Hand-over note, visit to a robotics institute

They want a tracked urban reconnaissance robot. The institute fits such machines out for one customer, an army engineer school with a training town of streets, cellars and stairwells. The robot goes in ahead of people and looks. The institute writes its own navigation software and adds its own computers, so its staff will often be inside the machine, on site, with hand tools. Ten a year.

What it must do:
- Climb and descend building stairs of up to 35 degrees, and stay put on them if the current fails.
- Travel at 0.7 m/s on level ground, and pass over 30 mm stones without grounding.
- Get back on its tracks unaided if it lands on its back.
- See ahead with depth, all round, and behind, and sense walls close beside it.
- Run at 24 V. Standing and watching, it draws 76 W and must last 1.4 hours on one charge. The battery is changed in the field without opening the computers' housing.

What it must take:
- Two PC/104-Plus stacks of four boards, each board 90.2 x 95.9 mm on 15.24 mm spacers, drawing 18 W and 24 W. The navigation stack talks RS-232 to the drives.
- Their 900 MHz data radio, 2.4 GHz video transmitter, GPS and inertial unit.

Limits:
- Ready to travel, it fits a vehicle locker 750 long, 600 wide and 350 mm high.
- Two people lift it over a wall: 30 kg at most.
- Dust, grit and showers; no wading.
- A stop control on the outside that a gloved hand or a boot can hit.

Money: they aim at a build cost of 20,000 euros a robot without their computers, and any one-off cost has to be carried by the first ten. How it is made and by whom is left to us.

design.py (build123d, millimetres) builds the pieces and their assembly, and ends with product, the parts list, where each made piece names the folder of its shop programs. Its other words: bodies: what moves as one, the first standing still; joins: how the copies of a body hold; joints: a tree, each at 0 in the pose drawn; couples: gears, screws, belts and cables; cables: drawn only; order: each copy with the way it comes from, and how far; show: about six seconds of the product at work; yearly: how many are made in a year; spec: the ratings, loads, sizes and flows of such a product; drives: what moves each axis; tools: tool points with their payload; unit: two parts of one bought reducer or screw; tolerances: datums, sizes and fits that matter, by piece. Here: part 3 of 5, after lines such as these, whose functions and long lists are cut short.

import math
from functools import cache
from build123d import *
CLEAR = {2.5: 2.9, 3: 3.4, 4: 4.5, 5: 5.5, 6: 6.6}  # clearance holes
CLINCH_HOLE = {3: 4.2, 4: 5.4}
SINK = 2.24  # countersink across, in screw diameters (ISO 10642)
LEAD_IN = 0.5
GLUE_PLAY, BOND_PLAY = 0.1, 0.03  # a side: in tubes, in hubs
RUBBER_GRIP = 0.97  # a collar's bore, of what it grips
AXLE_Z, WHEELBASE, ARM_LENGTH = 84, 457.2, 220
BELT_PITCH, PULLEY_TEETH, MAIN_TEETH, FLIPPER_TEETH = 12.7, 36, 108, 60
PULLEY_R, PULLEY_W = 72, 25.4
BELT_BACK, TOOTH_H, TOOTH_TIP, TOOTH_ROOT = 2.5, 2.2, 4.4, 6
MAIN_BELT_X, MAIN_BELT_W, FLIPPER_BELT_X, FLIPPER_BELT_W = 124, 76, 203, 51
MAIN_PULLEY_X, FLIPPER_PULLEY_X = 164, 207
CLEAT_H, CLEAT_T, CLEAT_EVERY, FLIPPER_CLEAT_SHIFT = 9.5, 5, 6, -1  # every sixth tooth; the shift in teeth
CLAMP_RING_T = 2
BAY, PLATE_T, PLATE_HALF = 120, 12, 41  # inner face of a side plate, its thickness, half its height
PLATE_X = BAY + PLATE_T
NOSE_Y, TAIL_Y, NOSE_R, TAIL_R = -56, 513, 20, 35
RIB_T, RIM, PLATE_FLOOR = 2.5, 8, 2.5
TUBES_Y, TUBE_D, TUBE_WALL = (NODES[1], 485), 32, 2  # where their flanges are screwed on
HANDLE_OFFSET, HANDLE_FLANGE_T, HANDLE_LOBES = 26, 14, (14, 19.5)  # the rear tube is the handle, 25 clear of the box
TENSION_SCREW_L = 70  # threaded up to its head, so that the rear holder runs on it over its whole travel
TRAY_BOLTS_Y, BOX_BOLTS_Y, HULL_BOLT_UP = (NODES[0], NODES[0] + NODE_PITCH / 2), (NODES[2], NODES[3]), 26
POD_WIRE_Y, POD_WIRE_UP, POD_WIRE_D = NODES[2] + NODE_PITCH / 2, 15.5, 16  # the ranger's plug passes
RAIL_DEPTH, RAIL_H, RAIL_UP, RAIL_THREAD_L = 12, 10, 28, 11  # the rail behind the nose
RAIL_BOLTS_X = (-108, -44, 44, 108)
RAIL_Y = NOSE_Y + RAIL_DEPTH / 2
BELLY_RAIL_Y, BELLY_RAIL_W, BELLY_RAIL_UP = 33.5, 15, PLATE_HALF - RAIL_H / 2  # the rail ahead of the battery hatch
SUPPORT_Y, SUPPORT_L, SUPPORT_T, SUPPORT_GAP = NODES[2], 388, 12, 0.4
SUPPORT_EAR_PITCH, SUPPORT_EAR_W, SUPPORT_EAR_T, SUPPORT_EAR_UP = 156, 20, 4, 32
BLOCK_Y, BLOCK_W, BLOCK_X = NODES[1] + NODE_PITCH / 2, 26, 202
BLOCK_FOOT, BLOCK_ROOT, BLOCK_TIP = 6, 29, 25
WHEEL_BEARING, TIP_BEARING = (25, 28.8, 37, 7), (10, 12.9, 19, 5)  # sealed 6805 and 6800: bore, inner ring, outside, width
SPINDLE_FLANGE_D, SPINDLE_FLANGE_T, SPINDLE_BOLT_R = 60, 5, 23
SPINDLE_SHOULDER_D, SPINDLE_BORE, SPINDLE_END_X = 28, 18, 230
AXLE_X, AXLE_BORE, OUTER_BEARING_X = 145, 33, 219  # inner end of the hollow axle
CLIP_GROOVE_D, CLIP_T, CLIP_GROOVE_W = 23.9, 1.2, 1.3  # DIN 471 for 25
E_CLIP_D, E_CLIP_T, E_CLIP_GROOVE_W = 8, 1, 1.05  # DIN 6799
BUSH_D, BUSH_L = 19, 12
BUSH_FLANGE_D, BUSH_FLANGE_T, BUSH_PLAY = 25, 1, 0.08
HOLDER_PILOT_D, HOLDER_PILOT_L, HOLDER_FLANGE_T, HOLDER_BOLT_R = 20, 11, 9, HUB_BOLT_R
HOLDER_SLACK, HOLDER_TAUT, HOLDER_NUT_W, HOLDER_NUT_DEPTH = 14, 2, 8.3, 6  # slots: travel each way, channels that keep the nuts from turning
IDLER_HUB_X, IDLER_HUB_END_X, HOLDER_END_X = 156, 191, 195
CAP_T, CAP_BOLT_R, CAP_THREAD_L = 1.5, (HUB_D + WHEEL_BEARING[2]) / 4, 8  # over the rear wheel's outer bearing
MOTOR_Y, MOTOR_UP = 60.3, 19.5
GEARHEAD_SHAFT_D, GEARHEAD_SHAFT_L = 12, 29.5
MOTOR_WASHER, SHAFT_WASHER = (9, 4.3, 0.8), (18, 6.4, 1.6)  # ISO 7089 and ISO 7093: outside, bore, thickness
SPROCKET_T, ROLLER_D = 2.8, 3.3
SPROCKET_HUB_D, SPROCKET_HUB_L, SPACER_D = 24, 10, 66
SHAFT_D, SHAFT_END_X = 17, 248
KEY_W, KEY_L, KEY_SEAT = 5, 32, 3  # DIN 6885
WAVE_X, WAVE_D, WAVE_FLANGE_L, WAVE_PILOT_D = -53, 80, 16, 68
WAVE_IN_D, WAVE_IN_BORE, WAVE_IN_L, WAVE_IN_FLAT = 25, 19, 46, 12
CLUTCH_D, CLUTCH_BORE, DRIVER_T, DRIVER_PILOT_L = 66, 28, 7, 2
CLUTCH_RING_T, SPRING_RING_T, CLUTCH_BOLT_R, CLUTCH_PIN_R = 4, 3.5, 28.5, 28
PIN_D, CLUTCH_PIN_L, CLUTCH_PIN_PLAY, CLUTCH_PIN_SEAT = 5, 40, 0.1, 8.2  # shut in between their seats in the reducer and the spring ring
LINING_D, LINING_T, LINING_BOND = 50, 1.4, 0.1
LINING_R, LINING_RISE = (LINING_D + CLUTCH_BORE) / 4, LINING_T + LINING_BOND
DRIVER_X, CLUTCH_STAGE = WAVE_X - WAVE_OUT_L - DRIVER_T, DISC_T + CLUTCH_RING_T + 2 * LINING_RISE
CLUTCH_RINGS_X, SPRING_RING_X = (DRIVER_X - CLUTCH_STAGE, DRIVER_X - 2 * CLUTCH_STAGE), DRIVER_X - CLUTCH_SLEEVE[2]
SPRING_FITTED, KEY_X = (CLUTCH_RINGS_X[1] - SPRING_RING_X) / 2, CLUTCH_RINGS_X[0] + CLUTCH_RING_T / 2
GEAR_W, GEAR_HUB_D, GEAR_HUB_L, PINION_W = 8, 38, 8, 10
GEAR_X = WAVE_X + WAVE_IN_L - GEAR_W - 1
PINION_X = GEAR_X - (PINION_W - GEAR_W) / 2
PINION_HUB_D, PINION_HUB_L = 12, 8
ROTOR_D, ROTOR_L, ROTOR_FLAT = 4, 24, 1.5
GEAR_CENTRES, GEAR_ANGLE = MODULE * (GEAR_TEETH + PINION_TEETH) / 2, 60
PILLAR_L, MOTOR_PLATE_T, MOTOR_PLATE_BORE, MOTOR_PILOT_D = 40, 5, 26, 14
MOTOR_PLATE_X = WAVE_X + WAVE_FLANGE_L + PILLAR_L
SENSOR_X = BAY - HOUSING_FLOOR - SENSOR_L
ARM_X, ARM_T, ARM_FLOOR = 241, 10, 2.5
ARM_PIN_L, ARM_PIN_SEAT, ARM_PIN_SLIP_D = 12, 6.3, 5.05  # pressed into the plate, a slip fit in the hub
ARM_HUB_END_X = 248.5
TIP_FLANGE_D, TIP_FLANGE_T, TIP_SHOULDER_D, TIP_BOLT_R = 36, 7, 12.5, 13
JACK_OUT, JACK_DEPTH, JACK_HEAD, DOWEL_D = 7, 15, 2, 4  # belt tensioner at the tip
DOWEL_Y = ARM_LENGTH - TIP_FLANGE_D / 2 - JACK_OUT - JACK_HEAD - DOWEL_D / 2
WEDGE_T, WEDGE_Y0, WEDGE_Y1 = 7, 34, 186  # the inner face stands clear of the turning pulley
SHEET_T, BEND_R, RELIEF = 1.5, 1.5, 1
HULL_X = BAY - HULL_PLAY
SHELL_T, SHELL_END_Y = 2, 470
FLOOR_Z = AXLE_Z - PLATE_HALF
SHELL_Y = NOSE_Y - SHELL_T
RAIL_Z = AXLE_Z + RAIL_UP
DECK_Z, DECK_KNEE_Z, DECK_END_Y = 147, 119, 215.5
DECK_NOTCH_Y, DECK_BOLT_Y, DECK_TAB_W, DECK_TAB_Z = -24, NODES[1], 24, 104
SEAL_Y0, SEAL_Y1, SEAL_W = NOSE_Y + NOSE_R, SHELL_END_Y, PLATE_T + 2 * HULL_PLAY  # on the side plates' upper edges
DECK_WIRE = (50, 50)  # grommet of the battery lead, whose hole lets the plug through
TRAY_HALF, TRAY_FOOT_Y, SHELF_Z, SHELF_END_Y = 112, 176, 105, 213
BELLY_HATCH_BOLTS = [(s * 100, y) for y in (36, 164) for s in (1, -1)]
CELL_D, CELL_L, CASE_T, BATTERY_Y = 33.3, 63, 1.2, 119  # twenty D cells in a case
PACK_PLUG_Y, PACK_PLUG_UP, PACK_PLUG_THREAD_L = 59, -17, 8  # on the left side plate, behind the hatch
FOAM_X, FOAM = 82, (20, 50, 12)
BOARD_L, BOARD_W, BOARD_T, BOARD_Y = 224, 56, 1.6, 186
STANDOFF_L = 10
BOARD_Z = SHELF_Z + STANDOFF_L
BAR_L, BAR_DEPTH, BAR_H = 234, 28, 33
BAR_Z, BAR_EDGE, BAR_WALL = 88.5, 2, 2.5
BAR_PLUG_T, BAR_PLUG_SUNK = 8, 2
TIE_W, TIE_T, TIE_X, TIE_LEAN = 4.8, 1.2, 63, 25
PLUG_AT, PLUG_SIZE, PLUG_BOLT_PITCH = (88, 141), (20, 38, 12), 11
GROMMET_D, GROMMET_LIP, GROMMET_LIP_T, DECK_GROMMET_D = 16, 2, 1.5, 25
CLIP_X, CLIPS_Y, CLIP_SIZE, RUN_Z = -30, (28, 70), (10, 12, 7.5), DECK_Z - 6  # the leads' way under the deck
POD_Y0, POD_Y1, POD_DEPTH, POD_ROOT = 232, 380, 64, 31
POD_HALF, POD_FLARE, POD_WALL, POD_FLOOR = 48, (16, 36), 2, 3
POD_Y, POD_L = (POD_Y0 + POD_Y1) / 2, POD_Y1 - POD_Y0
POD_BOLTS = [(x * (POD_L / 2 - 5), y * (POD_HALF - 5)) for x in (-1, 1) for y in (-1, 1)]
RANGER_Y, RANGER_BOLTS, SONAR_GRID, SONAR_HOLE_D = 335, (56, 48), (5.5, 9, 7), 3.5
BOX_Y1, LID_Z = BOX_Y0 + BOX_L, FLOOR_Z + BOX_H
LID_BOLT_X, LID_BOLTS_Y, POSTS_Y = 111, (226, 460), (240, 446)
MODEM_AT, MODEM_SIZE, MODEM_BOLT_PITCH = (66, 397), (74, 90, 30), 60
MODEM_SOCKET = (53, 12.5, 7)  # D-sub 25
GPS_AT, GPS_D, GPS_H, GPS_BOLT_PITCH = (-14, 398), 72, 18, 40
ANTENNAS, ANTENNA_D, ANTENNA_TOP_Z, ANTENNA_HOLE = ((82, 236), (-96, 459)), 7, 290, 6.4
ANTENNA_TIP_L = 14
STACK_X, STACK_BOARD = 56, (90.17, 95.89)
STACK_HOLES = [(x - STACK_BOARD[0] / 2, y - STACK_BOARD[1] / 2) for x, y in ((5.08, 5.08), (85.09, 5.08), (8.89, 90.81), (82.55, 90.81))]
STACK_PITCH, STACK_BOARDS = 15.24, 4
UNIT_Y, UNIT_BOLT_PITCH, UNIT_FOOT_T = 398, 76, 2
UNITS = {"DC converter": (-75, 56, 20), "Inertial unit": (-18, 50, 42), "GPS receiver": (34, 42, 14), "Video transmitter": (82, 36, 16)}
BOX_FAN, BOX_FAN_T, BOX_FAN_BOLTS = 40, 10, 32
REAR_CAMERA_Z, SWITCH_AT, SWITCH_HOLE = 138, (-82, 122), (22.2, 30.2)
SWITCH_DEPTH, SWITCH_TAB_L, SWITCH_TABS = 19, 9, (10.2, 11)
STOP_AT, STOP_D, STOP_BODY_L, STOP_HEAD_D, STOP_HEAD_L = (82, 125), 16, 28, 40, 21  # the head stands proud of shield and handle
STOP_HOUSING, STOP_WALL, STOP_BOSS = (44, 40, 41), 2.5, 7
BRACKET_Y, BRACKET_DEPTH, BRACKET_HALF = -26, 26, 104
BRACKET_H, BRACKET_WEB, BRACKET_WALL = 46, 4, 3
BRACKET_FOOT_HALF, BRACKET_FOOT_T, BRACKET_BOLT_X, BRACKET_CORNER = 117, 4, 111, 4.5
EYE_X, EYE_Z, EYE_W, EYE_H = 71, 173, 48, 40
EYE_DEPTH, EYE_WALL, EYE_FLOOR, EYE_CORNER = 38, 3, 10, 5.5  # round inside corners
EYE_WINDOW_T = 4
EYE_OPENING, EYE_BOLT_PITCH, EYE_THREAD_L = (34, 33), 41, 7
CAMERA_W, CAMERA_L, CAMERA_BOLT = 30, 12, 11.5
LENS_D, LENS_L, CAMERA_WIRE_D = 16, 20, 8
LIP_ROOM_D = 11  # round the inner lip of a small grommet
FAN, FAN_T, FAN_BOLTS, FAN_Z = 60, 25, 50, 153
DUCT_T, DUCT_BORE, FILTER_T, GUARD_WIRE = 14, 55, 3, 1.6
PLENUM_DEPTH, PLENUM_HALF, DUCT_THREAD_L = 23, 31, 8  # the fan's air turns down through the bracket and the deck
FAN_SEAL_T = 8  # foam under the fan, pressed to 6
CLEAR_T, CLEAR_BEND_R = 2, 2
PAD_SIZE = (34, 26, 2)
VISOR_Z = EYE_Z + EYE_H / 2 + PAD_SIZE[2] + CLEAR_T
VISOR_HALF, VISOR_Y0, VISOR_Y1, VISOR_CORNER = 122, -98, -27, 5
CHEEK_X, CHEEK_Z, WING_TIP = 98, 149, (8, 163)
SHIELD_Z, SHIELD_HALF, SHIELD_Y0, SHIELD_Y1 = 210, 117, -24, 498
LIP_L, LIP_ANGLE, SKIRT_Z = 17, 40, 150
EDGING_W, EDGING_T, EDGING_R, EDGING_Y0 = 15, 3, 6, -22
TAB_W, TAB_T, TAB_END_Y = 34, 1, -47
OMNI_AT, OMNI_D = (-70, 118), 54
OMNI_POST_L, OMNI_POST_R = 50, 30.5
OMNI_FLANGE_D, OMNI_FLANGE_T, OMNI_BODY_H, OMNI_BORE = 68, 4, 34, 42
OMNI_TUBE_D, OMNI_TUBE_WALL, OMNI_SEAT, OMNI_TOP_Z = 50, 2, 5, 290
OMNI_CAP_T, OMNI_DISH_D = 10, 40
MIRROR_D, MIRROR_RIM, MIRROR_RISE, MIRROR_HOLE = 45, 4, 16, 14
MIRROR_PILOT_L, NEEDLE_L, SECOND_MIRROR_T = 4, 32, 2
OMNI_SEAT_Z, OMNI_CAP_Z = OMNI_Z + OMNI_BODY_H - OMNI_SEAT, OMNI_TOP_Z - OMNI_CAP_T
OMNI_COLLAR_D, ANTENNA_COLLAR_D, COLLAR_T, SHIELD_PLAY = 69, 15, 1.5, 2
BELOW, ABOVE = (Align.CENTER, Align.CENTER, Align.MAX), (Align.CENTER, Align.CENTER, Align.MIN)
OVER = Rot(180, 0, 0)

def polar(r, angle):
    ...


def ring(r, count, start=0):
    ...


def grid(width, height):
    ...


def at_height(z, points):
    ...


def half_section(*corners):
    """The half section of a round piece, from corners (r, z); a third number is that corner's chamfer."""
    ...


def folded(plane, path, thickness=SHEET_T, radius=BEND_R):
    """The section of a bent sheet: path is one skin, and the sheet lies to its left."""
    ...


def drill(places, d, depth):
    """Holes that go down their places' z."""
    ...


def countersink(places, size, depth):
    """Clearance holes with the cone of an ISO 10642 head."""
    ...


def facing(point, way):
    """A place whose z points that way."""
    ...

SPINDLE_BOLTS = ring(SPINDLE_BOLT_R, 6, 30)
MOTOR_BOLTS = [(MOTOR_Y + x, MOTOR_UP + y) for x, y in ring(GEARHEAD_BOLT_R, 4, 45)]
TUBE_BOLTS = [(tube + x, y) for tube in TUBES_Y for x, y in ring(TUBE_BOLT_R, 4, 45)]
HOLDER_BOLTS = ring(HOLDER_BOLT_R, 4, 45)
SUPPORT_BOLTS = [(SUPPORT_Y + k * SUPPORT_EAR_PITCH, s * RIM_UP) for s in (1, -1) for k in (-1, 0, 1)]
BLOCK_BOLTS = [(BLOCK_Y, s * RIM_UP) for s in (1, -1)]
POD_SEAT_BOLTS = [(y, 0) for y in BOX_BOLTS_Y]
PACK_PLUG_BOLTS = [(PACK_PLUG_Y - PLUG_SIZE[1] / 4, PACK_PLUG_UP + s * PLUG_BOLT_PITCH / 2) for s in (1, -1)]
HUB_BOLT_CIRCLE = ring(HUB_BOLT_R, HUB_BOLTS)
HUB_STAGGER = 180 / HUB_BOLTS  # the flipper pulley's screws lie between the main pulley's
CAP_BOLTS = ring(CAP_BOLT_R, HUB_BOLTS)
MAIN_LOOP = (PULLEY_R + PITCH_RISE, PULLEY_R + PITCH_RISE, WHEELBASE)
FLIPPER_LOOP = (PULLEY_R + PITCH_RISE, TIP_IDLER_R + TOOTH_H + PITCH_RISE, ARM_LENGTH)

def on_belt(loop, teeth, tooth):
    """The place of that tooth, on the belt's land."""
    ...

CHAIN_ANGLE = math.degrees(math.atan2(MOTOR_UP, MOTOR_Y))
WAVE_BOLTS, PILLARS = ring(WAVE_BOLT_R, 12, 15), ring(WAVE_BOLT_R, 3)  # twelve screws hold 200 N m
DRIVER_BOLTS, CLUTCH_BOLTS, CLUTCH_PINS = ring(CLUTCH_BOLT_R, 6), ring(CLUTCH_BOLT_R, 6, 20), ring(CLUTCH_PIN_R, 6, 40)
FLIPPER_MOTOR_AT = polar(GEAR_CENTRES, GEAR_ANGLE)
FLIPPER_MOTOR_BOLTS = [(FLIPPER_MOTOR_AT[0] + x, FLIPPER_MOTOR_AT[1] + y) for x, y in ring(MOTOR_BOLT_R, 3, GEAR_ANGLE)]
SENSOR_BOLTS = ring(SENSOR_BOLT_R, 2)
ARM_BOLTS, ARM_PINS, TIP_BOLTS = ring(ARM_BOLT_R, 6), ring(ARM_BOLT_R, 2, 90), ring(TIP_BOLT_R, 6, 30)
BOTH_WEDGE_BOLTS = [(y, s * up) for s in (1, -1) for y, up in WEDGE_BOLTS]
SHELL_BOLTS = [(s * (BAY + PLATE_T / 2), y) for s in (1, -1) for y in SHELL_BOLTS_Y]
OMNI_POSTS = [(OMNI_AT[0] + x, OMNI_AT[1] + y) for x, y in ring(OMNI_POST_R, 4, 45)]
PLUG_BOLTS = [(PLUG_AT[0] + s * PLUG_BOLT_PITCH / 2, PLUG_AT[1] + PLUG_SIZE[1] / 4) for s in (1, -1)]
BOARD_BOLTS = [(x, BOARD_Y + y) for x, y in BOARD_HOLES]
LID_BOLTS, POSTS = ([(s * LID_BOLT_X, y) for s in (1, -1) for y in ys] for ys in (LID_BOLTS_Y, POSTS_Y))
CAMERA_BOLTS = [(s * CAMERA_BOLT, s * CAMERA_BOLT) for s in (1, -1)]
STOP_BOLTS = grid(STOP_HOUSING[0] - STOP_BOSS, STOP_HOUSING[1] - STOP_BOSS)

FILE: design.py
STACK_H = (STACK_BOARDS - 1) * (STACK_PITCH + BOARD_T) + BOARD_T


@cache
def make_computer_stack():
    """PC/104-Plus boards on their spacers and bus connectors."""
    with BuildPart() as stack:
        with Locations(*[(0, 0, k * (STACK_PITCH + BOARD_T)) for k in range(STACK_BOARDS)]):
            Box(*STACK_BOARD, BOARD_T, align=ABOVE)
            with Locations((-14, 4, BOARD_T), (18, -8, BOARD_T)):
                Box(24, 24, 5, align=ABOVE)
        with Locations((0, -41, 0), (0, 41, 0)):
            Box(64, 9, STACK_H, align=ABOVE)
        with Locations(*STACK_HOLES):
            Cylinder(3, STACK_H, align=ABOVE)
        drill(at_height(STACK_H, STACK_HOLES), 3.2, STACK_H)
    return stack.part


@cache
def make_unit(name):
    """A cased unit on a foot with two holes."""
    _, width, height = UNITS[name]
    with BuildPart() as unit:
        Box(width, UNIT_BOLT_PITCH - 12, height, align=ABOVE)
        fillet(unit.edges().filter_by(Axis.Z), 3)
        Box(width - 10, UNIT_BOLT_PITCH + 10, UNIT_FOOT_T, align=ABOVE)
        drill([Pos(0, s * UNIT_BOLT_PITCH / 2, UNIT_FOOT_T) for s in (1, -1)], CLEAR[3], UNIT_FOOT_T)
    return unit.part


@cache
def make_radio_modem():
    width, length, height = MODEM_SIZE
    with BuildPart() as modem:
        Box(width - 4, length - 4, height, align=ABOVE)
        fillet(modem.edges().filter_by(Axis.Z), 3)
        with Locations((0, 0, height)):
            Box(width, length, 2, align=BELOW)
        drill([Pos(0, s * MODEM_BOLT_PITCH / 2) * OVER for s in (1, -1)], 3, 8)
    return modem.part


@cache
def make_modem_socket():
    width, height, depth = MODEM_SOCKET
    with BuildPart() as socket:
        with BuildSketch():
            RectangleRounded(width, height, 1)
        extrude(amount=1)
        with BuildSketch() as shell:
            Trapezoid(width - 13, height - 4, 80)
            fillet(shell.vertices(), 2)
            with GridLocations(width - 6, 0, 2, 1):
                RegularPolygon(2.4, 6, major_radius=False)
        extrude(amount=depth)
    return socket.part


@cache
def make_gps_antenna():
    with BuildPart() as puck:
        Cylinder(GPS_D / 2, GPS_H, align=ABOVE)
        fillet(puck.edges().sort_by(Axis.Z)[-1], GPS_H / 2)
        drill([Pos(0, s * GPS_BOLT_PITCH / 2) * OVER for s in (1, -1)], 3, 8)
    return puck.part


def rod_antenna(length):
    with BuildPart() as rod:
        revolve(half_section((0, -10), (3, -10), (3, 0), (4.5, 0), (4.5, 14), (ANTENNA_D / 2, 18), (ANTENNA_D / 2, length, 1), (0, length)), Axis.Z)
    return rod.part


@cache
def make_data_antenna():
    return rod_antenna(ANTENNA_TOP_Z - LID_Z)


@cache
def make_video_antenna():
    return rod_antenna(ANTENNA_TOP_Z - LID_Z - ANTENNA_TIP_L)


@cache
def make_antenna_tip():
    with BuildPart() as tip:
        Cylinder(ANTENNA_D / 2, ANTENNA_TIP_L, align=ABOVE)
        fillet(tip.edges().sort_by(Axis.Z)[-1], 3)
    return tip.part


def axial_fan(size, thick, bolts, hole):
    with BuildPart() as fan:
        with BuildSketch():
            RectangleRounded(size, size, 4)
            Circle(size / 2 - 1.5, mode=Mode.SUBTRACT)
            with Locations(*grid(bolts, bolts)):
                Circle(hole / 2, mode=Mode.SUBTRACT)
        extrude(amount=thick)
        Cylinder(size / 4.5, thick, align=ABOVE)
        with Locations((0, 0, thick / 2)):
            with PolarLocations(size / 3, 7):
                Box(size / 3 - 1, 0.8 * thick, 0.8, rotation=(35, 0, 0))
    return fan.part


@cache
def make_box_fan():
    return axial_fan(BOX_FAN, BOX_FAN_T, BOX_FAN_BOLTS, CLEAR[3])


@cache
def make_main_switch():
    """For the standard cut-out of 22 x 30, with four 6.3 mm tabs."""
    width, height = (size - 0.2 for size in SWITCH_HOLE)
    with BuildPart() as switch:
        Box(width, height, SWITCH_DEPTH, align=BELOW)
        Box(width + 3, height + 3, 2, align=ABOVE)
        with BuildSketch(Plane.YZ):
            Polygon((-12, 2), (12, 2), (12, 7), (-12, 3), align=None)
        extrude(amount=9, both=True)
        with Locations(*at_height(-SWITCH_DEPTH, grid(*SWITCH_TABS))):
            Box(6.3, 0.8, SWITCH_TAB_L, align=BELOW)
    return switch.part


@cache
def make_stop_button():
    neck = STOP_HEAD_L - 10
    with BuildPart() as button:
        revolve(half_section((0, -STOP_BODY_L), (7, -STOP_BODY_L), (7, -12), (STOP_D / 2, -12), (STOP_D / 2, 0), (11, 0), (11, 5), (7, 5), (7, neck),
                             (STOP_HEAD_D / 2, neck), (STOP_HEAD_D / 2, STOP_HEAD_L), (0, STOP_HEAD_L)), Axis.Z)
        fillet(button.edges().sort_by(Axis.Z)[-1], 6)
    return button.part


@cache
def make_stop_housing():
    """Stands the stop button off the box's rear wall, where a palm strikes it; a boot can meet a track's cleat first."""
    width, height, length = STOP_HOUSING
    with BuildPart() as housing:
        with BuildSketch():
            RectangleRounded(width, height, STOP_BOSS / 2)
        extrude(amount=length)
        with BuildSketch():
            Rectangle(width - 2 * STOP_WALL, height - 2 * STOP_WALL)
            with Locations(*STOP_BOLTS):
                Circle(STOP_BOSS / 2, mode=Mode.SUBTRACT)
        extrude(amount=length - STOP_WALL, mode=Mode.SUBTRACT)
        drill([Pos(0, 0, length)], STOP_D + 0.3, STOP_WALL)
        drill([at * OVER for at in at_height(0, STOP_BOLTS)], 2.3, 12)
    return housing.part


# ================================================================ cameras
FAN_SCREWS = grid(FAN_BOLTS, FAN_BOLTS)
EYES = [(s * EYE_X, EYE_Z - DECK_Z) for s in (1, -1)]  # on the bracket's face
EYE_BOLTS = [(u + x, v + y) for u, v in EYES for x, y in CAMERA_BOLTS]
HOUSING_BOLTS = ring(EYE_BOLT_PITCH / 2, 2)
ALL_HOUSING_BOLTS = [(u + x, v + y) for u, v in EYES for x, y in HOUSING_BOLTS]
DUCT_BOLTS = [(x, FAN_Z + y - DECK_Z) for x, y in FAN_SCREWS if y > 0]


@cache
def make_camera():
    """A board camera; its front face lies on z = 0 and the lens looks along +z."""
    with BuildPart() as camera:
        Box(CAMERA_W, CAMERA_W, CAMERA_L, align=BELOW)
        fillet(camera.edges().filter_by(Axis.Z), 2)
        revolve(half_section((0, 0), (LENS_D / 2 - 1, 0), (LENS_D / 2 - 1, LENS_L - 6), (LENS_D / 2, LENS_L - 6), (LENS_D / 2, LENS_L),
                             (LENS_D / 2 - 2, LENS_L), (0, LENS_L - 1.5)), Axis.Z)
        drill(at_height(0, CAMERA_BOLTS), CLEAR[3], CAMERA_L)
    return camera.part


@cache
def make_camera_bracket():
    """A channel, open to the rear, with a plenum behind the fan; its front face lies on z = 0 with y up from the deck."""
    with BuildPart() as bracket:
        with BuildSketch() as outline:
            Rectangle(2 * BRACKET_HALF, BRACKET_H, align=(Align.CENTER, Align.MIN))
            Rectangle(2 * BRACKET_FOOT_HALF, BRACKET_FOOT_T, align=(Align.CENTER, Align.MIN))
            fillet([v for v in outline.vertices() if abs(v.X) == BRACKET_HALF], 3.2)
        extrude(amount=-BRACKET_DEPTH)
        with BuildSketch(Plane.XY.offset(-BRACKET_WEB)):
            with Locations(*[(s * (BRACKET_HALF - BRACKET_WALL + PLENUM_HALF) / 2, BRACKET_H / 2) for s in (1, -1)]):
                RectangleRounded(BRACKET_HALF - BRACKET_WALL - PLENUM_HALF, BRACKET_H - 2 * BRACKET_WALL, BRACKET_CORNER + 1)
        extrude(amount=-BRACKET_DEPTH, mode=Mode.SUBTRACT)
        drill([Pos(0, FAN_Z - DECK_Z)], DUCT_BORE, PLENUM_DEPTH)
        drill(at_height(0, EYE_BOLTS), 3, BRACKET_WEB)
        drill(at_height(0, ALL_HOUSING_BOLTS), CLEAR[3], BRACKET_WEB)
        drill(at_height(0, EYES), CAMERA_WIRE_D, BRACKET_WEB)
        drill(at_height(0, EYES), LIP_ROOM_D, GROMMET_LIP_T)
        drill(at_height(0, DUCT_BOLTS), 4, DUCT_THREAD_L)
        drill([facing((s * BRACKET_BOLT_X, BRACKET_FOOT_T, -BRACKET_DEPTH / 2), (0, 1, 0)) for s in (1, -1)], CLEAR[4], BRACKET_FOOT_T)
    return bracket.part


@cache
def make_camera_housing():
    """Open at the rear, so that it comes off with its window and leaves the camera on the bracket to be focused."""
    with BuildPart() as housing:
        with BuildSketch():
            RectangleRounded(EYE_W, EYE_H, 2)
            RectangleRounded(*EYE_OPENING, EYE_CORNER, mode=Mode.SUBTRACT)
        extrude(amount=EYE_DEPTH)
        with BuildSketch(Plane.XY.offset(EYE_FLOOR)):
            RectangleRounded(EYE_W - 2 * EYE_WALL, EYE_H - 2 * EYE_WALL, EYE_CORNER)
        extrude(amount=EYE_DEPTH, mode=Mode.SUBTRACT)
        drill([at * OVER for at in at_height(0, HOUSING_BOLTS)], 3, EYE_THREAD_L)
    return housing.part


@cache
def make_camera_window():
    with BuildPart() as window:
        with BuildSketch():
            RectangleRounded(EYE_W, EYE_H, 2)
        extrude(amount=EYE_WINDOW_T)
    return window.part


@cache
def make_fan_duct():
    """The upper screws pass through it into the bracket, the lower ones end in it."""
    with BuildPart() as duct:
        with BuildSketch():
            RectangleRounded(FAN, FAN, 4)
            Circle(DUCT_BORE / 2, mode=Mode.SUBTRACT)
        extrude(amount=DUCT_T)
        for x, y in FAN_SCREWS:
            drill([Pos(x, y, DUCT_T)], CLEAR[4] if y > 0 else 4, DUCT_T)
    return duct.part


@cache
def make_nose_fan():
    return axial_fan(FAN, FAN_T, FAN_BOLTS, CLEAR[4])


@cache
def make_fan_filter():
    """A mat in a frame."""
    with BuildPart() as mat:
        with BuildSketch():
            RectangleRounded(FAN, FAN, 4)
        extrude(amount=FILTER_T)
        drill([Pos(0, 0, FILTER_T), OVER], DUCT_BORE, FILTER_T / 3)
        drill(at_height(FILTER_T, FAN_SCREWS), CLEAR[4], FILTER_T)
    return mat.part


@cache
def make_fan_seal():
    with BuildPart() as seal:
        Box(FAN + 2, RAIL_DEPTH, FAN_SEAL_T, align=ABOVE)
    return seal.part


@cache
def make_fan_guard():
    with BuildPart() as guard:
        with BuildSketch():
            for r in (26, 19.5, 13, 6.5):
                Circle(r + GUARD_WIRE / 2)
                Circle(r - GUARD_WIRE / 2, mode=Mode.SUBTRACT)
            for angle in (45, -45):
                Rectangle(FAN_BOLTS * math.sqrt(2), GUARD_WIRE, rotation=angle)
            with Locations(*FAN_SCREWS):
                Circle(4)
                Circle(CLEAR[4] / 2, mode=Mode.SUBTRACT)
        extrude(amount=GUARD_WIRE)
    return guard.part


@cache
def make_panorama_base():
    seat, socket = OMNI_BODY_H - OMNI_SEAT, OMNI_TUBE_D / 2 + GLUE_PLAY
    with BuildPart() as base:
        revolve(half_section((LENS_D / 2 + 1, 0), (OMNI_FLANGE_D / 2, 0, LEAD_IN), (OMNI_FLANGE_D / 2, OMNI_FLANGE_T, LEAD_IN),
                             (OMNI_D / 2, OMNI_FLANGE_T), (OMNI_D / 2, OMNI_BODY_H, LEAD_IN),
                             (socket, OMNI_BODY_H, LEAD_IN), (socket, seat), (OMNI_BORE / 2, seat, LEAD_IN), (OMNI_BORE / 2, OMNI_FLANGE_T),
                             (LENS_D / 2 + 1, OMNI_FLANGE_T)), Axis.Z)
        drill(at_height(OMNI_FLANGE_T, ring(OMNI_POST_R, 4, 45)), CLEAR[3], OMNI_FLANGE_T)
        drill(at_height(OMNI_FLANGE_T, CAMERA_BOLTS), 3, OMNI_FLANGE_T)
    return base.part


@cache
def make_panorama_mirror():
    """The convex main mirror; through its hole the lens sees all of the second mirror, and so from 45 degrees above the horizon to 30 below."""
    r, pilot, hole = MIRROR_D / 2, OMNI_BORE / 2 - GLUE_PLAY, MIRROR_HOLE / 2
    with BuildPart() as mirror_body:
        with BuildSketch(Plane.XZ):
            with BuildLine():
                Polyline((hole, MIRROR_RIM + MIRROR_RISE), (hole, -MIRROR_PILOT_L), (pilot, -MIRROR_PILOT_L), (pilot, 0), (r, 0), (r, MIRROR_RIM))
                RadiusArc((r, MIRROR_RIM), (hole, MIRROR_RIM + MIRROR_RISE), -r - 3)
            make_face()
        revolve(axis=Axis.Z)
    return mirror_body.part


OMNI_TUBE_L = OMNI_CAP_Z + OMNI_SEAT - 1 - OMNI_SEAT_Z


@cache
def make_panorama_tube():
    with BuildPart() as tube:
        with BuildSketch():
            Circle(OMNI_TUBE_D / 2)
            Circle(OMNI_TUBE_D / 2 - OMNI_TUBE_WALL, mode=Mode.SUBTRACT)
        extrude(amount=OMNI_TUBE_L)
    return tube.part


@cache
def make_panorama_cap():
    socket, seat = OMNI_TUBE_D / 2 + GLUE_PLAY, OMNI_SEAT - 1
    with BuildPart() as cap:
        revolve(half_section((0, seat), (socket, seat), (socket, 0, LEAD_IN), (OMNI_D / 2, 0, LEAD_IN), (OMNI_D / 2, OMNI_CAP_T, 1),
                             (OMNI_DISH_D / 2 + 1, OMNI_CAP_T),
                             (OMNI_DISH_D / 2, OMNI_CAP_T - 1), (0, OMNI_CAP_T - 1)), Axis.Z)
    return cap.part


@cache
def make_second_mirror():
    with BuildPart() as glass:
        Cylinder(12.5, SECOND_MIRROR_T, align=BELOW)
    return glass.part


@cache
def make_glare_needle():
    with BuildPart() as needle:
        Cone(0.6, 2, NEEDLE_L, align=BELOW)
    return needle.part


# ================================================================ visor and shield
LIP_END = Vector(SHIELD_Y0, SHIELD_Z) + polar(LIP_L, 180 + LIP_ANGLE)


@cache
def make_visor():
    """Shades the stereo cameras; a cheek folds down at each end, and a wing back from each cheek."""
    bend = CLEAR_BEND_R + CLEAR_T
    cheek_x1, wing_top = VISOR_HALF - bend - RELIEF, VISOR_Z - bend - RELIEF
    with BuildPart() as visor:
        with BuildSketch(Plane.XY.offset(VISOR_Z)) as top:
            with Locations((0, VISOR_Y0)):
                Rectangle(2 * VISOR_HALF, VISOR_Y1 - bend - RELIEF - VISOR_Y0, align=(Align.CENTER, Align.MIN))
            fillet(top.vertices().group_by(Axis.Y)[0], VISOR_CORNER)
        extrude(amount=-CLEAR_T)
        cheek = folded(Plane.YZ.offset(CHEEK_X), [(VISOR_Y1, CHEEK_Z), (VISOR_Y1, VISOR_Z), (VISOR_Y1 - 2 * bend, VISOR_Z)], CLEAR_T, CLEAR_BEND_R)
        front = VISOR_Y1 - CLEAR_T
        wing = folded(Plane.XY.offset(CHEEK_Z), [(cheek_x1 - bend, front), (VISOR_HALF, front), (VISOR_HALF, WING_TIP[0])], CLEAR_T, CLEAR_BEND_R)
        with BuildPart(mode=Mode.PRIVATE) as end:
            extrude(wing, wing_top - CHEEK_Z)
            with BuildSketch(Plane.YZ):
                root = front + bend + 2
                Polygon((front, CHEEK_Z), (root, CHEEK_Z), WING_TIP, (root, wing_top), (front, wing_top), align=None)
            extrude(amount=2 * VISOR_HALF, mode=Mode.INTERSECT)
            extrude(cheek, cheek_x1 - CHEEK_X)
        add(end.part)
        add(end.part.mirror(Plane.YZ))
    return visor.part


@cache
def make_visor_pad():
    with BuildPart() as pad:
        Box(*PAD_SIZE, align=ABOVE)
    return pad.part


@cache
def make_shield():
    with BuildPart() as shield:
        path = [(SHIELD_Y1, SKIRT_Z), (SHIELD_Y1, SHIELD_Z), (SHIELD_Y0, SHIELD_Z), LIP_END]
        extrude(folded(Plane.YZ, path, CLEAR_T, CLEAR_BEND_R), SHIELD_HALF, both=True)
        drill(at_height(SHIELD_Z, [OMNI_AT]), OMNI_D + 2 * SHIELD_PLAY, CLEAR_T)
        drill(at_height(SHIELD_Z, ANTENNAS), ANTENNA_D + SHIELD_PLAY, CLEAR_T)
        drill(at_height(SHIELD_Z, POSTS), CLEAR[3], CLEAR_T)
    return shield.part


def edging_section():
    """The angle lies under y = 0 and inside x = 0."""
    with BuildSketch() as section:
        Rectangle(EDGING_W, EDGING_W, align=(Align.MAX, Align.MAX))
        fillet(section.vertices().sort_by_distance((0, 0))[0], EDGING_R)
        with Locations((-EDGING_T, -EDGING_T)):
            Rectangle(EDGING_W, EDGING_W, align=(Align.MAX, Align.MAX), mode=Mode.SUBTRACT)
    return section.sketch


EDGING_HALF, EDGING_Y1 = SHIELD_HALF + EDGING_T, SHIELD_Y1 + EDGING_T
EDGING_L = EDGING_Y1 - EDGING_Y0
EDGING_BOLTS = [(LID_BOLT_X - EDGING_HALF, EDGING_Y1 - y) for y in POSTS_Y]


def mitre(z, way):
    """Cuts an edging at 45 degrees through its outer corner at z, and keeps what lies against way."""
    split(bisect_by=Plane((0, 0, z), z_dir=(-1, 0, way)), keep=Keep.BOTTOM)


@cache
def make_left_edging():
    """Runs forward along +z from its mitre."""
    with BuildPart() as edging:
        extrude(edging_section(), EDGING_L)
        mitre(0, -1)
        countersink([facing((x, 0, z), (0, 1, 0)) for x, z in EDGING_BOLTS], 3, EDGING_T)
    return edging.part


@cache
def make_right_edging():
    with BuildPart() as edging:
        add(make_left_edging())
        mirror(about=Plane.XY, mode=Mode.REPLACE)
    return edging.part


@cache
def make_rear_edging():
    with BuildPart() as edging:
        extrude(edging_section(), EDGING_HALF, both=True)
        for way in (1, -1):
            mitre(way * EDGING_HALF, way)
    return edging.part


def collar(outside, inside):
    with BuildPart() as washer:
        with BuildSketch():
            Circle(outside / 2)
            Circle(inside * RUBBER_GRIP / 2, mode=Mode.SUBTRACT)
        extrude(amount=COLLAR_T)
    return washer.part


@cache
def make_panorama_collar():
    return collar(OMNI_COLLAR_D, OMNI_D)


@cache
def make_antenna_collar():
    return collar(ANTENNA_COLLAR_D, ANTENNA_D)


@cache
def make_shield_tab():
    """A hook-and-loop strap from the shield's lip to the visor."""
    way = Vector(polar(1, 180 + LIP_ANGLE))
    start, foot = LIP_END - way * (LIP_L - 4), LIP_END + way * ((LIP_END.Y - VISOR_Z) / -way.Y)
    with BuildPart() as tab:
        extrude(folded(Plane.YZ, [(TAB_END_Y, VISOR_Z), foot, start], TAB_T, 1), TAB_W / 2, both=True)
    return tab.part

# ================================================================ standard parts
@cache
def make_standard(name):
    """A screw, nut or clinch part, by its name in STANDARD."""
    kind, size = STANDARD[name].split()
    d, length = (*map(float, size.lstrip("M").split("x")), 0)[:2]
    shank = [(0, -length), (d / 2, -length, 0.12 * d)]
    with BuildPart() as part:
        if kind == "ISO4762":
            head = {2.5: 4.5, 3: 5.5, 4: 7, 5: 8.5}[d] / 2
            revolve(half_section(*shank, (d / 2, 0), (head, 0), (head, d, 0.1 * d), (0, d)), Axis.Z)
        elif kind == "ISO7380":
            head = {3: 5.7, 4: 7.6, 6: 10.5}[d] / 2
            revolve(half_section(*shank, (d / 2, 0), (head, 0), (head, 0.08 * d), (0.9 * head, 0.22 * d), (0.45 * head, 0.55 * d), (0, 0.55 * d)),
                    Axis.Z)
        elif kind == "ISO10642":
            revolve(half_section(*shank, (d / 2, -(SINK - 1) * d / 2), (SINK * d / 2, 0), (0, 0)), Axis.Z)
        elif kind == "ISO4026":
            revolve(half_section(*shank, (d / 2, 0), (0, 0)), Axis.Z)
        elif kind == "TAPPING":
            revolve(half_section((0, -length), (0.3, -length), (d / 2, 0.8 * d - length), (d / 2, 0), (2.75, 0), (2.75, 2.4, 1), (0, 2.4)), Axis.Z)
        elif kind == "CLINCH":
            body, high = {3: (6.3, 1.5), 4: (7.9, 2)}[d]
            revolve(half_section((d / 2, -0.9), (CLINCH_HOLE[d] / 2, -0.9), (CLINCH_HOLE[d] / 2, 0), (body / 2, 0), (body / 2, high), (d / 2, high)),
                    Axis.Z)
        elif kind == "STUD":
            revolve(half_section((0, 0), (d / 2, 0), (d / 2, length, 0.12 * d), (0, length)), Axis.Z)
        elif kind == "STANDOFF":
            revolve(half_section((d / 2, 0), (CLINCH_HOLE[d] / 2, 0), (CLINCH_HOLE[d] / 2, length), (d / 2, length)), Axis.Z)
        else:  # hexagons: bolts and nuts
            flats = {3: 5.5, 4: 7, 5: 8, 6: 10, 16: 24}[d]
            high = {"ISO4017": {3: JACK_HEAD, 4: 2.8}, "ISO4032": {3: 2.4, 4: 3.2, 5: 4.7}, "ISO4035": {6: 3, 16: 8}, "ISO10511": {3: 2.4}}[kind][d]
            with BuildSketch():
                RegularPolygon(flats / 2, 6, major_radius=False)
            extrude(amount=high)
            if kind == "ISO10511":
                revolve(half_section((0, high), (2.6, high), (2.6, 4, 0.4), (0, 4)), Axis.Z)
            if kind == "ISO4017":
                revolve(half_section(*shank, (d / 2, 0), (0, 0)), Axis.Z)
            else:
                Hole(d / 2)
        if kind in ("ISO4762", "ISO7380", "ISO10642", "ISO4026"):  # the hexagon socket
            top, flats = {"ISO4762": (d, 0.8 * d), "ISO7380": (0.55 * d, 0.63 * d), "ISO10642": (0, 0.63 * d), "ISO4026": (0, 0.5 * d)}[kind]
            with BuildSketch(Plane.XY.offset(top)):
                RegularPolygon(flats / 2, 6, major_radius=False)
            extrude(amount=-0.4 * d, mode=Mode.SUBTRACT)
    return part.part


@cache
def make_pin(d, length, oversize):
    with BuildPart() as pin:
        revolve(half_section((0, 0), ((d + oversize) / 2, 0, 0.4), ((d + oversize) / 2, length, 0.4), (0, length)), Axis.Z)
    return pin.part


@cache
def make_bearing_ring(sizes, outer):
    bore, split_d, outside, width = sizes
    r0, r1 = (split_d / 2 + 0.04, outside / 2) if outer else (bore / 2, split_d / 2)
    inner_edge, outer_edge = ((), (0.3,)) if outer else ((0.3,), ())
    with BuildPart() as race:
        revolve(half_section((r0, 0, *inner_edge), (r1, 0, *outer_edge), (r1, width, *outer_edge), (r0, width, *inner_edge)), Axis.Z)
    return race.part


@cache
def make_circlip():
    with BuildPart() as clip:
        with BuildSketch():
            with Locations((-0.5, 0)):
                Circle(CLIP_GROOVE_D / 2 + 1.9)
            Circle(CLIP_GROOVE_D / 2, mode=Mode.SUBTRACT)
            Rectangle(CLIP_GROOVE_D, 3, align=(Align.MIN, Align.CENTER), mode=Mode.SUBTRACT)
        extrude(amount=CLIP_T)
    return clip.part


@cache
def make_e_clip():
    with BuildPart() as clip:
        with BuildSketch():
            Circle(E_CLIP_D)
            Circle(E_CLIP_D / 2, mode=Mode.SUBTRACT)
            Rectangle(10, 6.6, align=(Align.MIN, Align.CENTER), mode=Mode.SUBTRACT)
        extrude(amount=E_CLIP_T)
    return clip.part


@cache
def make_shaft_bush():
    bore = (SHAFT_D + BUSH_PLAY) / 2
    with BuildPart() as bush:
        revolve(half_section((bore, -BUSH_L), (BUSH_D / 2 + 0.02, -BUSH_L, LEAD_IN), (BUSH_D / 2 + 0.02, 0), (BUSH_FLANGE_D / 2, 0),
                             (BUSH_FLANGE_D / 2, BUSH_FLANGE_T), (bore, BUSH_FLANGE_T)), Axis.Z)
    return bush.part


@cache
def make_spacer(sizes):
    """A washer or sleeve."""
    outside, bore, length = sizes
    with BuildPart() as spacer:
        revolve(half_section((bore / 2, 0), (outside / 2, 0), (outside / 2, length), (bore / 2, length)), Axis.Z)
    return spacer.part


@cache
def make_pillar(length, flats, stud):
    """A hexagonal spacer with an M3 stud below and an M3 hole on top."""
    with BuildPart() as pillar:
        with BuildSketch():
            RegularPolygon(flats / 2, 6, major_radius=False)
        extrude(amount=length)
        Cylinder(1.5, stud, align=BELOW)
        drill([Pos(0, 0, length)], 3, 10)
    return pillar.part


# Machine screws and set screws carry a locking patch (DIN 267-28), which doesn't craze polycarbonate;
# those that bear on plastics are only drawn snug.
STANDARD = {
    "Tube screw": "ISO10642 M4x20", "Rail screw": "ISO7380 M4x20", "Front holder screw": "ISO10642 M5x25", "Drive motor screw": "ISO4017 M4x20",
    "Sprocket set screw": "ISO4026 M4x6", "Main pulley screw": "ISO4762 M4x55", "Flipper pulley screw": "ISO4762 M4x35",
    "Idler screw": "ISO4762 M4x35", "Rear holder screw": "ISO4762 M5x20", "Rear holder nut": "ISO4032 M5",
    "Tension screw": f"ISO4762 M4x{TENSION_SCREW_L}",
    "Support screw": "ISO7380 M4x12", "Arm support screw": "ISO7380 M4x16", "Cap screw": "ISO4762 M2.5x8",
    "Wave gear screw": "ISO4762 M3x25", "Driver screw": "ISO10642 M3x16", "Clutch screw": "ISO4017 M4x35", "Gear set screw": "ISO4026 M4x6",
    "Pinion set screw": "ISO4026 M3x4", "Motor plate screw": "ISO4762 M3x12", "Flipper motor screw": "ISO4762 M2.5x10",
    "Sensor screw": "ISO4762 M3x16",
    "Sensor set screw": "ISO4026 M3x4", "Arm screw": "ISO7380 M4x16", "Shaft screw": "ISO7380 M6x14", "Tip screw": "ISO7380 M3x16",
    "Jack screw": "ISO4017 M3x16", "Wedge screw": "ISO7380 M3x16", "Shell screw": "ISO7380 M3x8", "Nose screw": "ISO7380 M3x12",
    "Tray stud": "STUD M4x10", "Tray nut": "ISO4032 M4", "Belly hatch nut": "CLINCH M4", "Belly hatch screw": "ISO7380 M4x8",
    "Deck side nut": "CLINCH M4", "Deck screw": "ISO7380 M4x8", "Box side nut": "CLINCH M4", "Box screw": "ISO7380 M4x8",
    "Bracket nut": "CLINCH M4", "Bracket screw": "ISO4762 M4x8", "Deck nut": "CLINCH M3", "Lid nut": "CLINCH M3", "Lid screw": "ISO7380 M3x8",
    "Board standoff": "STANDOFF M3x10", "Board screw": "ISO7380 M3x8", "Box standoff": "STANDOFF M3x10", "Stack screw": "ISO4762 M3x60",
    "Unit screw": "ISO7380 M3x8",
    "Box fan screw": "ISO7380 M3x16", "Box fan nut": "ISO10511 M3", "Rear camera screw": "ISO7380 M3x16", "Rear camera nut": "ISO4032 M3",
    "Stop button nut": "ISO4035 M16x1", "Hatch screw": "ISO10642 M3x8", "Lid unit screw": "ISO7380 M3x10",
    "Antenna nut": "ISO4035 M6x0.75", "Pod screw": "ISO7380 M4x12", "Pod cover screw": "TAPPING 2.9x9.5", "Ranger screw": "ISO7380 M3x8",
    "Socket screw": "ISO7380 M3x16", "Pack socket screw": "ISO7380 M3x16", "Stop housing screw": "TAPPING 2.9x9.5",
    "Stereo camera screw": "ISO4762 M3x16", "Upper fan screw": "ISO4762 M4x50", "Lower fan screw": "ISO4762 M4x40",
    "Camera housing screw": "ISO4762 M3x10", "Panorama camera screw": "ISO4762 M3x16", "Panorama screw": "ISO4762 M3x10", "Shield screw": "ISO10642 M3x12",
}


# ================================================================ where the copies lie
def flank(s):
    """The frame of the left (1) or right (-1) running gear."""
    return Pos(0, 0, AXLE_Z) * Rot(0, 90 - 90 * s, 0) * Plane.YZ.location


def both(*places):
    return [flank(s) * place for s in (1, -1) for place in places]


def on_shaft(*places):
    return [flank(1) * place for place in places]


def turned_over(places):
    return [place * OVER for place in places]


def moved(points, x, y=0):
    return [(x + u, y + v) for u, v in points]


def on_sides(ys, z, x):
    """Places on both side walls, pointing outward."""
    return [facing((s * x, y, z), (s, 0, 0)) for s in (1, -1) for y in ys]


def forward(x, y, z):
    """A place that looks toward the nose, with its y up."""
    return Plane((x, y, z), x_dir=(1, 0, 0), z_dir=(0, -1, 0)).location


def rearward(x, y, z):
    return Plane((x, y, z), x_dir=(-1, 0, 0), z_dir=(0, 1, 0)).location


def cleat_places(loop, teeth, shift, x):
    return [flank(1) * Pos(0, 0, s * x) * on_belt(loop, teeth, k + shift) * Pos(BELT_BACK, 0) for s in (1, -1) for k in range(0, teeth, CLEAT_EVERY)]


STAGGER, GEAR_TURN = Rot(0, 0, HUB_STAGGER), Rot(0, 0, GEAR_ANGLE)
SENSOR_TURN = Rot(0, 0, 30)  # leans the sensor hub's set screw forward, so that a key passes the flipper motor's brake
MAIN_RING_X, FLIPPER_RING_X = MAIN_PULLEY_X + PULLEY_W, FLIPPER_PULLEY_X + PULLEY_W
FLIPPER_MOTOR_X, DRIVE_MOTOR = MOTOR_PLATE_X + MOTOR_PLATE_T, Pos(MOTOR_Y, MOTOR_UP, BAY)
PINION = Pos(*FLIPPER_MOTOR_AT, PINION_X) * GEAR_TURN
POD_COVER_X, EYE_Y, FAN_Y = PLATE_X + POD_DEPTH, BRACKET_Y - EYE_DEPTH, BRACKET_Y - DUCT_T
GUARD_Y, UNIT_Z, STOP_Y = FAN_Y - FAN_T - FILTER_T, FLOOR_Z + STANDOFF_L, BOX_Y1 + STOP_HOUSING[2]
MODEM_SOCKET_AT = (MODEM_AT[0], MODEM_AT[1] - MODEM_SIZE[1] / 2 + 2, LID_Z + MODEM_SIZE[2] / 2)
PACK_PLUG = flank(1) * Pos(PACK_PLUG_Y, PACK_PLUG_UP, BAY) * Rot(0, 0, 90) * Rot(0, 180, 0)
TRAY_BOLTS = [(y, s * HULL_BOLT_UP) for y in TRAY_BOLTS_Y for s in (1, -1)]
FRONT_BEARINGS = both(Pos(0, 0, AXLE_X), Pos(0, 0, OUTER_BEARING_X))
REAR_BEARINGS = both(Pos(WHEELBASE, 0, IDLER_HUB_X), Pos(WHEELBASE, 0, IDLER_HUB_END_X - WHEEL_BEARING[3]))
TIP_BEARINGS = both(Pos(ARM_LENGTH, 0, FLIPPER_PULLEY_X), Pos(ARM_LENGTH, 0, FLIPPER_RING_X - TIP_BEARING[3]))
WEDGES = [Pos(0, 0, ARM_X - WEDGE_T / 2), Pos(0, 0, ARM_X - WEDGE_T / 2) * OVER]
BAR = Pos(0, SHELL_Y - BAR_DEPTH / 2, BAR_Z)
EDGING_Z = SHIELD_Z + EDGING_T

AT = {
    # frame
    "Side plate": both(Pos(0, 0, BAY)),
    "Cross tube": on_shaft(Pos(TUBES_Y[0], 0), Pos(TUBES_Y[1] + HANDLE_OFFSET, 0)),
    "Tube flange": both(Pos(TUBES_Y[0], 0, BAY)), "Handle flange": both(Pos(TUBES_Y[1], 0, BAY)),
    "Tube screw": both(*at_height(PLATE_X, TUBE_BOLTS)),
    "Nose rail": [Pos(0, RAIL_Y, RAIL_Z)],
    "Belly rail": [Pos(0, BELLY_RAIL_Y, AXLE_Z - BELLY_RAIL_UP)],
    "Rail screw": [facing((s * PLATE_X, y, z), (s, 0, 0)) for s in (1, -1) for y, z in ((RAIL_Y, RAIL_Z), (BELLY_RAIL_Y, AXLE_Z - BELLY_RAIL_UP))],
    "Edge seal": [Pos(s * (PLATE_X - SEAL_W / 2), (SEAL_Y0 + SEAL_Y1) / 2, AXLE_Z + PLATE_HALF) for s in (1, -1)],
    "Track support": both(*[Pos(SUPPORT_Y, 0, PLATE_X + SUPPORT_EAR_T - SUPPORT_T) * Rot(0, 0, turn) for turn in (0, 180)]),
    "Support screw": both(*at_height(PLATE_X + SUPPORT_EAR_T, SUPPORT_BOLTS)),
    "Arm support": both(Pos(BLOCK_Y, 0, PLATE_X)),
    "Arm support screw": both(*at_height(PLATE_X + BLOCK_FOOT, BLOCK_BOLTS)),
    # front axles and their drives
    "Front holder": both(Pos(0, 0, PLATE_X)),
    "Front holder screw": both(*at_height(PLATE_X + SPINDLE_FLANGE_T, SPINDLE_BOLTS)),
    "Shaft bush": both(Pos(0, 0, SPINDLE_END_X)),
    "Axle bearing inner": FRONT_BEARINGS, "Axle bearing outer": FRONT_BEARINGS,
    "Axle circlip": both(Pos(0, 0, OUTER_BEARING_X + WHEEL_BEARING[3])),
    "Hollow axle": both(Pos(0, 0, AXLE_X)),
    "Axle sprocket": both(Pos(0, 0, AXLE_X)),
    "Sprocket spacer": both(Pos(0, 0, AXLE_X + SPROCKET_T)),
    "Drive pulley": both(Pos(0, 0, MAIN_PULLEY_X), Pos(0, 0, FLIPPER_PULLEY_X) * STAGGER),
    "Pulley sleeve": both(*at_height(MAIN_PULLEY_X, HUB_BOLT_CIRCLE), *[STAGGER * at for at in at_height(FLIPPER_PULLEY_X, HUB_BOLT_CIRCLE)]),
    "Clamp ring": both(Pos(0, 0, FLIPPER_RING_X) * STAGGER, Pos(WHEELBASE, 0, MAIN_RING_X)),
    "Main pulley screw": both(*turned_over(at_height(AXLE_X, HUB_BOLT_CIRCLE))),
    "Flipper pulley screw": both(*[STAGGER * at for at in at_height(FLIPPER_RING_X + CLAMP_RING_T, HUB_BOLT_CIRCLE)]),
    "Drive motor": both(DRIVE_MOTOR), "Drive motor shaft": both(DRIVE_MOTOR),
    "Drive motor washer": both(*at_height(PLATE_X, MOTOR_BOLTS)),
    "Drive motor screw": both(*at_height(PLATE_X + MOTOR_WASHER[2], MOTOR_BOLTS)),
    "Motor sprocket": both(Pos(MOTOR_Y, MOTOR_UP, AXLE_X)),
    "Sprocket set screw": both(facing((MOTOR_Y, MOTOR_UP + GEARHEAD_SHAFT_D / 2 + 6, AXLE_X - SPROCKET_HUB_L / 2 - 1), (0, 1, 0))),
    "Chain": both(Pos(0, 0, AXLE_X + SPROCKET_T / 2) * Rot(0, 0, CHAIN_ANGLE)),
    # rear idlers
    "Rear holder": both(Pos(WHEELBASE, 0, PLATE_X)),
    "Rear holder screw": both(*at_height(PLATE_X + HOLDER_FLANGE_T, moved(HOLDER_BOLTS, WHEELBASE))),
    "Rear holder nut": both(*turned_over(at_height(BAY + HOLDER_NUT_DEPTH, moved(HOLDER_BOLTS, WHEELBASE)))),
    "Tension screw": both(facing((TAIL_Y, 0, BAY + PLATE_T / 2), (1, 0, 0))),
    "Idler bearing inner": REAR_BEARINGS, "Idler bearing outer": REAR_BEARINGS,
    "Idler circlip": both(Pos(WHEELBASE, 0, IDLER_HUB_END_X)),
    "Idler hub": both(Pos(WHEELBASE, 0, IDLER_HUB_X)),
    "Rear idler": both(Pos(WHEELBASE, 0, MAIN_PULLEY_X)),
    "Idler screw": both(*at_height(MAIN_RING_X + CLAMP_RING_T, moved(HUB_BOLT_CIRCLE, WHEELBASE))),
    "Bearing cap": both(Pos(WHEELBASE, 0, IDLER_HUB_END_X)),
    "Cap screw": both(*at_height(IDLER_HUB_END_X + CAP_T, moved(CAP_BOLTS, WHEELBASE))),
    # belts
    "Main belt": both(Pos(0, 0, MAIN_BELT_X)),
    "Main cleat": cleat_places(MAIN_LOOP, MAIN_TEETH, 0, MAIN_BELT_X + MAIN_BELT_W / 2),
    "Flipper belt": both(Pos(0, 0, FLIPPER_BELT_X)),
    "Flipper cleat": cleat_places(FLIPPER_LOOP, FLIPPER_TEETH, FLIPPER_CLEAT_SHIFT, FLIPPER_BELT_X + FLIPPER_BELT_W / 2),
    # flipper drive
    "Flipper shaft": on_shaft(Pos()),
    "Key": on_shaft(*[Plane((s * (SHAFT_D / 2 - KEY_SEAT), 0, KEY_X), x_dir=(0, 0, 1), z_dir=(s, 0, 0)).location for s in (1, -1)]),
    "Wave gear housing": on_shaft(Pos(0, 0, WAVE_X)), "Wave gear output": on_shaft(Pos(0, 0, WAVE_X)),
    "Wave generator": on_shaft(Pos(0, 0, WAVE_X) * GEAR_TURN),
    "Wave gear screw": on_shaft(*at_height(WAVE_X + WAVE_FLANGE_L, WAVE_BOLTS)),
    "Clutch housing": on_shaft(Pos(0, 0, -BAY)),
    "Clutch driver": on_shaft(Pos(0, 0, DRIVER_X)),
    "Driver screw": on_shaft(*turned_over(at_height(DRIVER_X, DRIVER_BOLTS))),
    "Clutch lining": on_shaft(*[Pos(0, 0, x + rise) for x in CLUTCH_RINGS_X for rise in (CLUTCH_STAGE - LINING_RISE, CLUTCH_RING_T + LINING_BOND)]),
    "Clutch disc": on_shaft(Pos(0, 0, KEY_X + CLUTCH_RING_T / 2 + LINING_RISE), Pos(0, 0, KEY_X - CLUTCH_RING_T / 2 - LINING_RISE) * OVER),
    "Clutch ring": on_shaft(*[Pos(0, 0, x) for x in CLUTCH_RINGS_X]),
    "Clutch pin": on_shaft(*turned_over(at_height(DRIVER_X + DRIVER_T + CLUTCH_PIN_SEAT, CLUTCH_PINS))),
    "Clutch sleeve": on_shaft(*at_height(SPRING_RING_X, CLUTCH_BOLTS)),
    "Clutch spring": on_shaft(Pos(0, 0, SPRING_RING_X)),
    "Spring ring": on_shaft(Pos(0, 0, SPRING_RING_X - SPRING_RING_T)),
    "Clutch screw": on_shaft(*turned_over(at_height(SPRING_RING_X - SPRING_RING_T, CLUTCH_BOLTS))),
    "Flipper gear": on_shaft(Pos(0, 0, GEAR_X) * GEAR_TURN),
    "Gear set screw": on_shaft(GEAR_TURN * facing((WAVE_IN_FLAT + 6, 0, GEAR_X - GEAR_HUB_L / 2), (1, 0, 0))),
    "Flipper pinion": on_shaft(PINION),
    "Pinion set screw": on_shaft(PINION * facing((ROTOR_FLAT + 4, 0, PINION_W + PINION_HUB_L / 2), (1, 0, 0))),
    "Motor pillar": on_shaft(*at_height(WAVE_X + WAVE_FLANGE_L, PILLARS)),
    "Motor plate": on_shaft(Pos(0, 0, MOTOR_PLATE_X)),
    "Motor plate screw": on_shaft(*at_height(FLIPPER_MOTOR_X, PILLARS)),
    "Flipper motor": on_shaft(Pos(*FLIPPER_MOTOR_AT, FLIPPER_MOTOR_X) * GEAR_TURN),
    "Flipper rotor": on_shaft(Pos(*FLIPPER_MOTOR_AT, FLIPPER_MOTOR_X) * GEAR_TURN),
    "Flipper motor screw": on_shaft(*turned_over(at_height(MOTOR_PLATE_X, FLIPPER_MOTOR_BOLTS))),
    "Sensor mount": on_shaft(Pos(0, 0, BAY) * OVER),
    "Angle sensor": on_shaft(Pos(0, 0, SENSOR_X)), "Angle sensor hub": on_shaft(Pos(0, 0, SENSOR_X) * SENSOR_TURN),
    "Sensor screw": on_shaft(*turned_over(at_height(SENSOR_X, SENSOR_BOLTS))),
    "Sensor set screw": on_shaft(SENSOR_TURN * facing((0, SHAFT_D / 2 + 4, SENSOR_X - 3.5), (0, 1, 0))),
    # flipper arms
    "Arm plate": both(Pos(0, 0, ARM_X)), "Arm hub": both(Pos(0, 0, ARM_X)),
    "Arm pin": both(*at_height(ARM_X - ARM_PIN_L / 2, ARM_PINS)),
    "Arm screw": both(*at_height(ARM_X + ARM_T, ARM_BOLTS)),
    "Shaft washer": both(Pos(0, 0, ARM_HUB_END_X)),
    "Shaft screw": both(Pos(0, 0, ARM_HUB_END_X + SHAFT_WASHER[2])),
    "Flipper support": both(*WEDGES),
    "Wedge screw": both(*turned_over(at_height(ARM_X - WEDGE_T, BOTH_WEDGE_BOLTS))),
    "Tip holder": both(Pos(ARM_LENGTH, 0, ARM_X)),
    "Tip screw": both(*at_height(ARM_X + ARM_T, moved(TIP_BOLTS, ARM_LENGTH))),
    "Jack screw": both(facing((ARM_LENGTH - TIP_FLANGE_D / 2 - JACK_OUT, 0, ARM_X - TIP_FLANGE_T / 2), (-1, 0, 0))),
    "Jack pin": both(Pos(DOWEL_Y, 0, ARM_X + ARM_T) * OVER),
    "Tip idler": both(Pos(ARM_LENGTH, 0, FLIPPER_PULLEY_X)), "Tip hub": both(Pos(ARM_LENGTH, 0, FLIPPER_PULLEY_X)),
    "Tip bearing inner": TIP_BEARINGS, "Tip bearing outer": TIP_BEARINGS,
    "Tip clip": both(Pos(ARM_LENGTH, 0, FLIPPER_PULLEY_X - E_CLIP_T)),
    # hull
    "Belly shell": [Pos()], "Belly hatch": [Pos()], "Deck": [Pos()], "Battery tray": [Pos()],
    "Shell screw": turned_over(at_height(FLOOR_Z - SHELL_T, SHELL_BOLTS)),
    "Nose screw": [forward(x, SHELL_Y - SHEET_T, RAIL_Z) for x in RAIL_BOLTS_X],
    "Tray stud": both(*at_height(HULL_X - SHEET_T, TRAY_BOLTS)),
    "Tray nut": both(*at_height(BAY + PLATE_FLOOR, TRAY_BOLTS)),
    "Belly hatch nut": at_height(FLOOR_Z + SHEET_T, BELLY_HATCH_BOLTS[2:]),
    "Belly hatch screw": turned_over(at_height(FLOOR_Z - SHELL_T, BELLY_HATCH_BOLTS)),
    "Deck side nut": turned_over(on_sides([DECK_BOLT_Y], AXLE_Z + HULL_BOLT_UP, HULL_X - SHEET_T)),
    "Deck screw": on_sides([DECK_BOLT_Y], AXLE_Z + HULL_BOLT_UP, BAY + PLATE_FLOOR),
    "Deck nut": turned_over(at_height(DECK_Z - SHEET_T, OMNI_POSTS + PLUG_BOLTS)),
    "Deck grommet": at_height(DECK_Z, [DECK_WIRE]),
    "Cable clip": at_height(DECK_Z - SHEET_T, [(CLIP_X, y) for y in CLIPS_Y]),
    "Battery": [Pos(0, BATTERY_Y, FLOOR_Z)],
    "Battery pad": [Pos(s * FOAM_X, BATTERY_Y, DECK_Z - SHEET_T) for s in (1, -1)],
    "Pack socket": [PACK_PLUG], "Pack plug": [PACK_PLUG],
    "Pack socket screw": on_shaft(*turned_over(at_height(BAY - PLUG_SIZE[2], PACK_PLUG_BOLTS))),
    "Battery socket": at_height(DECK_Z, [PLUG_AT]), "Battery plug": at_height(DECK_Z, [PLUG_AT]),
    "Socket screw": at_height(DECK_Z + PLUG_SIZE[2], PLUG_BOLTS),
    "Controller board": [Pos(0, BOARD_Y, BOARD_Z)],
    "Board standoff": at_height(SHELF_Z, BOARD_BOLTS),
    "Board screw": at_height(BOARD_Z + BOARD_T, BOARD_BOLTS),
    "Nose bar": [BAR], "Inner crossed tie": [BAR], "Outer crossed tie": [BAR],
    "Bar plug": [BAR * Rot(0, 90 - 90 * s, 0) * Plane.YZ.offset(BAR_L / 2 - BAR_PLUG_SUNK).location for s in (1, -1)],
    "Cable tie": [Pos(s * TIE_X, 0, 0) * BAR for s in (1, -1)],
    # side pods
    "Side pod": both(Pos(POD_Y, 0, PLATE_X)),
    "Pod grommet": on_sides([POD_WIRE_Y], AXLE_Z + POD_WIRE_UP, BAY + PLATE_FLOOR),
    "Pod screw": both(*at_height(PLATE_X + POD_FLOOR, POD_SEAT_BOLTS)),
    "Pod cover": both(Pos(POD_Y, 0, POD_COVER_X)),
    "Pod cover screw": both(*at_height(POD_COVER_X + SHEET_T, moved(POD_BOLTS, POD_Y))),
    "Ranger": both(Pos(RANGER_Y, 0, POD_COVER_X)),
